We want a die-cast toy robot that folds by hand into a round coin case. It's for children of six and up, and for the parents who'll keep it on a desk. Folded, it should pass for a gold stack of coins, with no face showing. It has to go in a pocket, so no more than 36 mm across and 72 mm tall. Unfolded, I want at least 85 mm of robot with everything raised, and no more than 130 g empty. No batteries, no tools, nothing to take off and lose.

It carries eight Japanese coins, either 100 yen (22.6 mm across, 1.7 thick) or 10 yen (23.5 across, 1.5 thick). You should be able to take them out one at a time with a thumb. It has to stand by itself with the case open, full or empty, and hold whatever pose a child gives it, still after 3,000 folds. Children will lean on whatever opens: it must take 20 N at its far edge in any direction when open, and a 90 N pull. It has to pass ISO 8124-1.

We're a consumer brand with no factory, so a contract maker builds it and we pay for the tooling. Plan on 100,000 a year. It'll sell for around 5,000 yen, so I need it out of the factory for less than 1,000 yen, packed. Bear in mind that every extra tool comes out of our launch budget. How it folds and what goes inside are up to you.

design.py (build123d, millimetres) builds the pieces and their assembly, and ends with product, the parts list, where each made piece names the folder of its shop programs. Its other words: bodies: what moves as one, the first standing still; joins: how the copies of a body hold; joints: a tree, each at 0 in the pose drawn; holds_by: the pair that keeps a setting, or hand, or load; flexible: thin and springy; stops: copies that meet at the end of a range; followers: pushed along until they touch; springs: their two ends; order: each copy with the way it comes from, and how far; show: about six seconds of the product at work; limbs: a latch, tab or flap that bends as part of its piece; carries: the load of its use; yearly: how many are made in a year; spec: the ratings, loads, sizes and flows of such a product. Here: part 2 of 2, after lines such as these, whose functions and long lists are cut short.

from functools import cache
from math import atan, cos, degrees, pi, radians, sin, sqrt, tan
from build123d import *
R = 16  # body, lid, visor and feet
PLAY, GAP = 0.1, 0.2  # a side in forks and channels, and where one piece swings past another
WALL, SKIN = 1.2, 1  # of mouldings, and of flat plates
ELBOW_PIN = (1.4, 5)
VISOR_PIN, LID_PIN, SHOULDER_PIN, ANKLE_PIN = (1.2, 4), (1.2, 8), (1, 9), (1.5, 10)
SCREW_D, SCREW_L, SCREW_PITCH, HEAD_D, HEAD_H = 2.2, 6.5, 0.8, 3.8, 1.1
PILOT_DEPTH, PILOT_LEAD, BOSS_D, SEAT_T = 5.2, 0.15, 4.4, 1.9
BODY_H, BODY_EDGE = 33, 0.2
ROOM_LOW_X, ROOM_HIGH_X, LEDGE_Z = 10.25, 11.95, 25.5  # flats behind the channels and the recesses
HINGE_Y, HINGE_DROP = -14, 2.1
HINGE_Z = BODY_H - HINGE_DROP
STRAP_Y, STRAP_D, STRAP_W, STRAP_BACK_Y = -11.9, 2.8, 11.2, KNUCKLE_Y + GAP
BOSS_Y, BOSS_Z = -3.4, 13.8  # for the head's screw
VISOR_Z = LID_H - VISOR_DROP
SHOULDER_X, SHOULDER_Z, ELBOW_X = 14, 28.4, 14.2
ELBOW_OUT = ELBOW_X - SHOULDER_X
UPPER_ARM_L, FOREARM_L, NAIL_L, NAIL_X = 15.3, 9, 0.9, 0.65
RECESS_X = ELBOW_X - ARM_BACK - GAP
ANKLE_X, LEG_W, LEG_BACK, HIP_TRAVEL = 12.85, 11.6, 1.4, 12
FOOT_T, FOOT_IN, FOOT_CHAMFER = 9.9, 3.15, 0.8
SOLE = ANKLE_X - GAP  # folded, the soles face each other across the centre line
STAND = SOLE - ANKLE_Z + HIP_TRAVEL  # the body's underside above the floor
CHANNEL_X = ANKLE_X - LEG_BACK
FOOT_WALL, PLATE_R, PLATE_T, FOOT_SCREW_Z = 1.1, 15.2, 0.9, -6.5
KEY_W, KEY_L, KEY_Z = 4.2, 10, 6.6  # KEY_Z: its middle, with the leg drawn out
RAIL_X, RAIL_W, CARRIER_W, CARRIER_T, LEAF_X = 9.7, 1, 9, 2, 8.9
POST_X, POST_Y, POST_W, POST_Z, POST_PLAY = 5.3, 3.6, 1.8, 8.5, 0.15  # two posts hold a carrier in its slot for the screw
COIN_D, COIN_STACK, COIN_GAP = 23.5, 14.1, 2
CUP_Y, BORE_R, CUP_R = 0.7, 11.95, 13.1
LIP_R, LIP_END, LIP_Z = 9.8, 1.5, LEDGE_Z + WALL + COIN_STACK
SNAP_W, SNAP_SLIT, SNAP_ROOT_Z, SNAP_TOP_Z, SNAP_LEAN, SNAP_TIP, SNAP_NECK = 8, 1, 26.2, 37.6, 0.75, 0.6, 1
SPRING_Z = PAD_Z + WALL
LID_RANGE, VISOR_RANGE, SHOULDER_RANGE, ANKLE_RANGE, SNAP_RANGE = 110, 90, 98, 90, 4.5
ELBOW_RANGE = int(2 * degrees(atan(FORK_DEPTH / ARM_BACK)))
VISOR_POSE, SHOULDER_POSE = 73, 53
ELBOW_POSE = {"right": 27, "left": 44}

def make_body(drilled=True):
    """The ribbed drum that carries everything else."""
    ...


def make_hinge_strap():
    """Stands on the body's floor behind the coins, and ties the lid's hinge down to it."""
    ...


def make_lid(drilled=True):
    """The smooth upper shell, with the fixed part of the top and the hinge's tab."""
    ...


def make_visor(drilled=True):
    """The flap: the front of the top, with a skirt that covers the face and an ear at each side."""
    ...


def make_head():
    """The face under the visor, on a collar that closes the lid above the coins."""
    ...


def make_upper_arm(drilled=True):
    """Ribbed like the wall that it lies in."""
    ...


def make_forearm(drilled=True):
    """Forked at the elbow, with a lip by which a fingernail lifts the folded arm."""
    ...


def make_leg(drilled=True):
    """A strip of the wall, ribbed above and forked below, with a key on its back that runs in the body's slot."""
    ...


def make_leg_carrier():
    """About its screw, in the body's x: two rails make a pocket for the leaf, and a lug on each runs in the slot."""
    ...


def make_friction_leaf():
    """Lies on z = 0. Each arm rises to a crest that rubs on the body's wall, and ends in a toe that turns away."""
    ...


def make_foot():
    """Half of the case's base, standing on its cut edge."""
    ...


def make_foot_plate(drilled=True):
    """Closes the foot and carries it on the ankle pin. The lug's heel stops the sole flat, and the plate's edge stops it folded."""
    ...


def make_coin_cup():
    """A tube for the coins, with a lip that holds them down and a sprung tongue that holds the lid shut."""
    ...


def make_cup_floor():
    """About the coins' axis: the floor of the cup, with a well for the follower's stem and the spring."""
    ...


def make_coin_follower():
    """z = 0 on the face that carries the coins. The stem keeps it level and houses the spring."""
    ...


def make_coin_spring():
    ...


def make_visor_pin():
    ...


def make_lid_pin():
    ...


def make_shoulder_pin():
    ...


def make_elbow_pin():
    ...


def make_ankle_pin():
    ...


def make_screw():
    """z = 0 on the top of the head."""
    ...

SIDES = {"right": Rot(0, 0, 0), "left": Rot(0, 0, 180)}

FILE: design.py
BODY = Pos(0, 0, STAND)
LID = BODY * Pos(0, 0, BODY_H)
HINGE = BODY * Pos(0, HINGE_Y, HINGE_Z)
VISOR = LID * Pos(0, 0, VISOR_Z)
CUP = BODY * Pos(0, CUP_Y, 0)
SHOULDER = {side: turn * BODY * Pos(SHOULDER_X, 0, SHOULDER_Z) * Rot(0, -SHOULDER_POSE, 0) for side, turn in SIDES.items()}
ELBOW = {side: SHOULDER[side] * Pos(ELBOW_OUT, 0, -UPPER_ARM_L) * Rot(0, ELBOW_POSE[side], 0) for side in SIDES}
HIP = {side: turn * BODY * Pos(0, 0, KEY_Z) for side, turn in SIDES.items()}
ANKLE = {side: turn * Pos(ANKLE_X, 0, SOLE) for side, turn in SIDES.items()}
ALONG_X, ALONG_Y, UPSIDE_DOWN = Rot(0, 90, 0), Rot(90, 0, 0), Rot(180, 0, 0)

if __name__ == "__main__":
    screw = make_screw()
    assembly = Compound(children=[
        BODY * make_body(),  # Body-1
        BODY * make_hinge_strap(),  # Hinge strap-1
        LID * make_lid(),  # Lid-1
        VISOR * Rot(VISOR_POSE, 0, 0) * make_visor(),  # Visor-1
        LID * make_head(),  # Head-1
        BODY * make_coin_cup(),  # Coin cup-1
        CUP * make_cup_floor(),  # Cup floor-1
        CUP * Pos(0, 0, LIP_Z) * make_coin_follower(),  # Coin follower-1
        CUP * Pos(0, 0, SPRING_Z) * make_coin_spring(),  # Coin spring-1
        *[at * make_upper_arm() for at in SHOULDER.values()],  # Upper arm
        *[at * make_forearm() for at in ELBOW.values()],  # Forearm
        *[at * make_leg() for at in ANKLE.values()],  # Leg
        *[at * make_foot() for at in ANKLE.values()],  # Foot
        *[at * make_foot_plate() for at in ANKLE.values()],  # Foot plate
        *[at * make_leg_carrier() for at in HIP.values()],  # Leg carrier
        *[at * Plane.YZ.offset(LEAF_X).location * make_friction_leaf() for at in HIP.values()],  # Friction leaf
        HINGE * ALONG_X * Rot(0, 0, 45) * make_lid_pin(),  # Lid pin-1
        *[VISOR * turn * Pos(R - PLAY - VISOR_PIN[1] / 2, 0, 0) * ALONG_X * make_visor_pin() for turn in SIDES.values()],  # Visor pin
        *[at * ALONG_Y * make_shoulder_pin() for at in SHOULDER.values()],  # Shoulder pin
        *[at * ALONG_Y * make_elbow_pin() for at in ELBOW.values()],  # Elbow pin
        *[at * ALONG_Y * make_ankle_pin() for at in ANKLE.values()],  # Ankle pin
        *[at * Pos(RECESS_X, 0, 0) * ALONG_X * screw for at in HIP.values()],  # Screw
        *[at * Pos(-FOOT_IN, 0, FOOT_SCREW_Z) * ALONG_X * UPSIDE_DOWN * screw for at in ANKLE.values()],  # Screw
        CUP * UPSIDE_DOWN * screw,  # Screw-5
        LID * Pos(0, BOSS_Y, BOSS_Z - SEAT_T) * UPSIDE_DOWN * screw,  # Screw-6
        BODY * Pos(0, STRAP_Y, 0) * UPSIDE_DOWN * screw,  # Screw-7
    ])

GOLD = "#c4b48a gold"
ARM_AXIS = {"right": [0, 1, 0], "left": [0, -1, 0]}  # positive swings a limb inward
COPY = {"right": 1, "left": 2}
OUT = {"right": [1, 0, 0], "left": [-1, 0, 0]}
IN = {"right": [-1, 0, 0], "left": [1, 0, 0]}


def made(name, material, finish):
    return {name: {"folder": name.lower().replace(" ", "_"), "material": material, "finish": finish}}


def bought_pin(name, pin):
    return {name: {"bought": f"JIS B 2808 slotted spring pin {pin[0]} x {pin[1]}", "material": "spring steel", "finish": "blackened steel"}}


def limb_bodies(side):
    n = COPY[side]
    return {
        f"{side} upper arm": [f"Upper arm-{n}", f"Shoulder pin-{n}", f"Elbow pin-{n}"],
        f"{side} forearm": [f"Forearm-{n}"],
        f"{side} leg": [f"Leg-{n}", f"Leg carrier-{n}", f"Friction leaf-{n}", f"Screw-{n}", f"Ankle pin-{n}"],
        f"{side} foot": [f"Foot-{n}", f"Foot plate-{n}", f"Screw-{n + 2}"],
    }


def limb_joints(side):
    n, axis, bent = COPY[side], ARM_AXIS[side], ELBOW_POSE[side]
    return [
        {"name": f"{side} shoulder", "type": "hinge", "on": "body", "moves": f"{side} upper arm", "at": SHOULDER[side].position, "axis": axis,
         "range": [SHOULDER_POSE - SHOULDER_RANGE, SHOULDER_POSE], "after": {f"{side} elbow": -bent}, "holds_by": [f"Shoulder pin-{n}", "Body-1"]},
        {"name": f"{side} elbow", "type": "hinge", "on": f"{side} upper arm", "moves": f"{side} forearm", "at": ELBOW[side].position, "axis": axis,
         "range": [-bent, ELBOW_RANGE - bent], "holds_by": [f"Elbow pin-{n}", f"Forearm-{n}"]},
        {"name": f"{side} hip", "type": "slide", "on": "body", "moves": f"{side} leg", "at": (HIP[side] * Pos(CHANNEL_X, 0, 0)).position, "axis": [0, 0, 1],
         "range": [0, HIP_TRAVEL], "holds_by": [f"Friction leaf-{n}", "Body-1"], "lifted": True},
        {"name": f"{side} ankle", "type": "hinge", "on": f"{side} leg", "moves": f"{side} foot", "at": ANKLE[side].position, "axis": axis,
         "range": [0, ANKLE_RANGE], "holds_by": [f"Ankle pin-{n}", f"Foot plate-{n}"], "lifted": True},
    ]


def limb_stops(side):
    n, bent = COPY[side], ELBOW_POSE[side]
    return [
        *[{"joint": f"{side} shoulder", "at": at, "between": [f"Upper arm-{n}", "Body-1"]} for at in (SHOULDER_POSE - SHOULDER_RANGE, SHOULDER_POSE)],
        *[{"joint": f"{side} elbow", "at": at, "between": [f"Forearm-{n}", f"Upper arm-{n}"]} for at in (-bent, ELBOW_RANGE - bent)],
        *[{"joint": f"{side} hip", "at": at, "between": [f"Leg-{n}", "Body-1"]} for at in (0, HIP_TRAVEL)],
        *[{"joint": f"{side} ankle", "at": at, "between": [f"Foot plate-{n}", f"Leg-{n}"]} for at in (0, ANKLE_RANGE)],
    ]


def put(copies, way, travel):
    return {"put": copies, "from": way, "travel": travel}


def limb_order(side):
    n, out, inward = COPY[side], OUT[side], IN[side]
    return [
        {"group": f"{side} carrier", "steps": [{"put": [f"Leg carrier-{n}"]}, put([f"Friction leaf-{n}"], out, 5)]},
        # the carrier enters its slot above the posts, and slides down in front of them
        {"put": [f"@{side} carrier"], "path": [[0, 0, POST_Z], [3 * inward[0], 0, 0], [0, 0, 25]]},
        {"group": f"{side} leg", "steps": [{"put": [f"Leg-{n}"]}, put([f"Foot plate-{n}"], [0, 0, -1], 8), put([f"Ankle pin-{n}"], [0, 1, 0], 15),
                                           put([f"Foot-{n}"], out, 12), put([f"Screw-{n + 2}"], inward, 8)]},
        put([f"@{side} leg"], out, 15), put([f"Screw-{n}"], out, 12),
        {"group": f"{side} arm", "steps": [{"put": [f"Upper arm-{n}"]}, put([f"Forearm-{n}"], out, 8), put([f"Elbow pin-{n}"], [0, 1, 0], 8)]},
        put([f"@{side} arm"], out, 10), put([f"Shoulder pin-{n}"], [0, 1, 0], 20),
    ]


product = {
    "name": "Die-cast coin robot",
    "yearly": 100000,
    "pieces": {
        **{k: v for name in ("Body", "Lid", "Visor", "Upper arm", "Forearm", "Leg", "Foot", "Foot plate") for k, v in made(name, "zinc", GOLD).items()},
        **made("Hinge strap", "zinc", "nickel"),
        **made("Head", "ABS", GOLD),
        **made("Coin cup", "ABS", "black plastic"),
        **made("Cup floor", "ABS", "black plastic"),
        **made("Coin follower", "acetal (POM)", "black plastic"),
        **made("Leg carrier", "acetal (POM)", "black plastic"),
        **made("Coin spring", "stainless steel 304", "stainless steel"),
        "Friction leaf": {"folder": "friction_leaf", "material": "stainless spring steel 301", "finish": "stainless steel", "flexible": True},
        **bought_pin("Lid pin", LID_PIN),
        **bought_pin("Visor pin", VISOR_PIN),
        **bought_pin("Shoulder pin", SHOULDER_PIN),
        **bought_pin("Elbow pin", ELBOW_PIN),
        **bought_pin("Ankle pin", ANKLE_PIN),
        "Screw": {"bought": "ISO 7050 countersunk cross-head tapping screw ST2.2 x 6.5", "material": "steel", "finish": "nickel",
                  "threads": [{"male": True, "d": SCREW_D, "pitch": -SCREW_PITCH, "from": [0, 0, -HEAD_H], "to": [0, 0, -SCREW_L]}]},
    },
    "bodies": {
        "body": ["Body-1"],
        "lid": ["Lid-1", "Head-1", "Screw-6", "Lid pin-1"],
        "visor": ["Visor-1", "Visor pin-1", "Visor pin-2"],
        "follower": ["Coin follower-1"],
        **limb_bodies("right"),
        **limb_bodies("left"),
    },
    "joins": [
        ["Coin cup-1", "Cup floor-1", "snap"],
        ["Cup floor-1", "Hinge strap-1", "snap"],
        *[[f"Friction leaf-{n}", f"Leg carrier-{n}", "press"] for n in COPY.values()],
        ["Lid pin-1", "Lid-1", "press"],
        *[[f"Visor pin-{n}", "Visor-1", "press"] for n in COPY.values()],
        *[[f"{pin} pin-{n}", f"{piece}-{n}", "press"] for n in COPY.values()
          for pin, piece in (("Shoulder", "Upper arm"), ("Elbow", "Upper arm"), ("Ankle", "Leg"))],
    ],
    "joints": [
        {"name": "lid", "type": "hinge", "on": "body", "moves": "lid", "at": HINGE.position, "axis": [1, 0, 0],
         "range": [0, LID_RANGE], "holds_by": ["Lid pin-1", "Body-1"]},
        {"name": "visor", "type": "hinge", "on": "lid", "moves": "visor", "at": VISOR.position, "axis": [1, 0, 0],
         "range": [-VISOR_POSE, VISOR_RANGE - VISOR_POSE], "holds_by": ["Visor pin-1", "Lid-1"]},
        {"name": "coins", "type": "slide", "on": "body", "moves": "follower", "at": (CUP * Pos(0, 0, LEDGE_Z)).position, "axis": [0, 0, 1],
         "range": [-COIN_STACK, 0]},
        *limb_joints("right"),
        *limb_joints("left"),
    ],
    "stops": [
        {"joint": "lid", "at": 0, "between": ["Lid-1", "Body-1"]},
        {"joint": "lid", "at": LID_RANGE, "between": ["Lid-1", "Hinge strap-1"]},
        *[{"joint": "visor", "at": at, "between": ["Visor-1", "Lid-1"]} for at in (-VISOR_POSE, VISOR_RANGE - VISOR_POSE)],
        {"joint": "coins", "at": 0, "between": ["Coin follower-1", "Coin cup-1"]},
        {"joint": "coins", "at": -COIN_STACK, "between": ["Coin follower-1", "Cup floor-1"]},
        *limb_stops("right"),
        *limb_stops("left"),
    ],
    "limbs": [{"name": "catch", "of": "Coin cup-1", "box": [[-(SNAP_W + SNAP_SLIT) / 2, BORE_R, SNAP_ROOT_Z], [(SNAP_W + SNAP_SLIT) / 2, R, LIP_Z]],
               "at": (CUP * Pos(0, (BORE_R + CUP_R) / 2, SNAP_ROOT_Z)).position, "axis": [1, 0, 0], "range": [0, SNAP_RANGE]}],
    "followers": [{"joint": "catch", "between": ["catch", "Lid-1"], "toward": -1}],
    "springs": [{"copy": "Coin spring-1", "from": ["body", (CUP * Pos(0, 0, SPRING_Z)).position], "to": ["follower", (CUP * Pos(0, 0, LIP_Z - WALL)).position]}],
    "order": [
        {"put": ["Body-1"]},
        *limb_order("right"),
        *limb_order("left"),
        {"group": "floor", "steps": [{"put": ["Cup floor-1"]}, put(["Hinge strap-1"], [0, -1, 0], 8)]},
        {"group": "coin store", "steps": [{"put": ["Coin cup-1"]}, put(["Coin follower-1"], [0, 0, -1], 20),
                                          put(["Coin spring-1"], [0, 0, -1], 25), put(["@floor"], [0, 0, -1], 40)]},
        {"group": "helmet", "steps": [{"put": ["Lid-1"]}, put(["Head-1"], [0, 0, -1], 25), put(["Screw-6"], [0, 0, -1], 20), put(["Visor-1"], [0, 1, 0], 20),
                                      put(["Visor pin-1"], [1, 0, 0], 5), put(["Visor pin-2"], [-1, 0, 0], 5)]},
        {"group": "top", "steps": [{"put": ["@coin store"]}, put(["@helmet"], [0, 0, 1], 15), put(["Lid pin-1"], [1, 0, 0], 20)]},
        put(["@top"], [0, 0, 1], 35),
        put(["Screw-7"], [0, 0, -1], 8),
        put(["Screw-5"], [0, 0, -1], 8),
    ],
    "show": [
        {"move": {"right shoulder": -35, "left shoulder": -35, "right elbow": 60, "left elbow": 45, "visor": 15}, "seconds": 0.7},
        {"move": {"right elbow": -ELBOW_POSE["right"], "left elbow": -ELBOW_POSE["left"], "visor": -VISOR_POSE}, "seconds": 0.6},
        {"move": {"right shoulder": SHOULDER_POSE, "left shoulder": SHOULDER_POSE}, "seconds": 0.6},
        {"move": {"right ankle": ANKLE_RANGE}, "seconds": 0.5},
        {"move": {"right hip": HIP_TRAVEL}, "seconds": 0.4},
        {"move": {"left ankle": ANKLE_RANGE}, "seconds": 0.5},
        {"move": {"left hip": HIP_TRAVEL}, "seconds": 0.4},
        {"move": {"lid": LID_RANGE}, "seconds": 0.8},
        {"move": {"coins": -COIN_STACK}, "seconds": 0.5},
        {"move": {"coins": 0}, "seconds": 0.4},
        {"move": {"lid": 0}, "seconds": 0.6},
    ],
    "carries": [{"on": ["Coin follower-1"], "newtons": 0.4}],  # eight coins
    "spec": {"grams": 100, "size": [None, 2 * R, 95]},
}
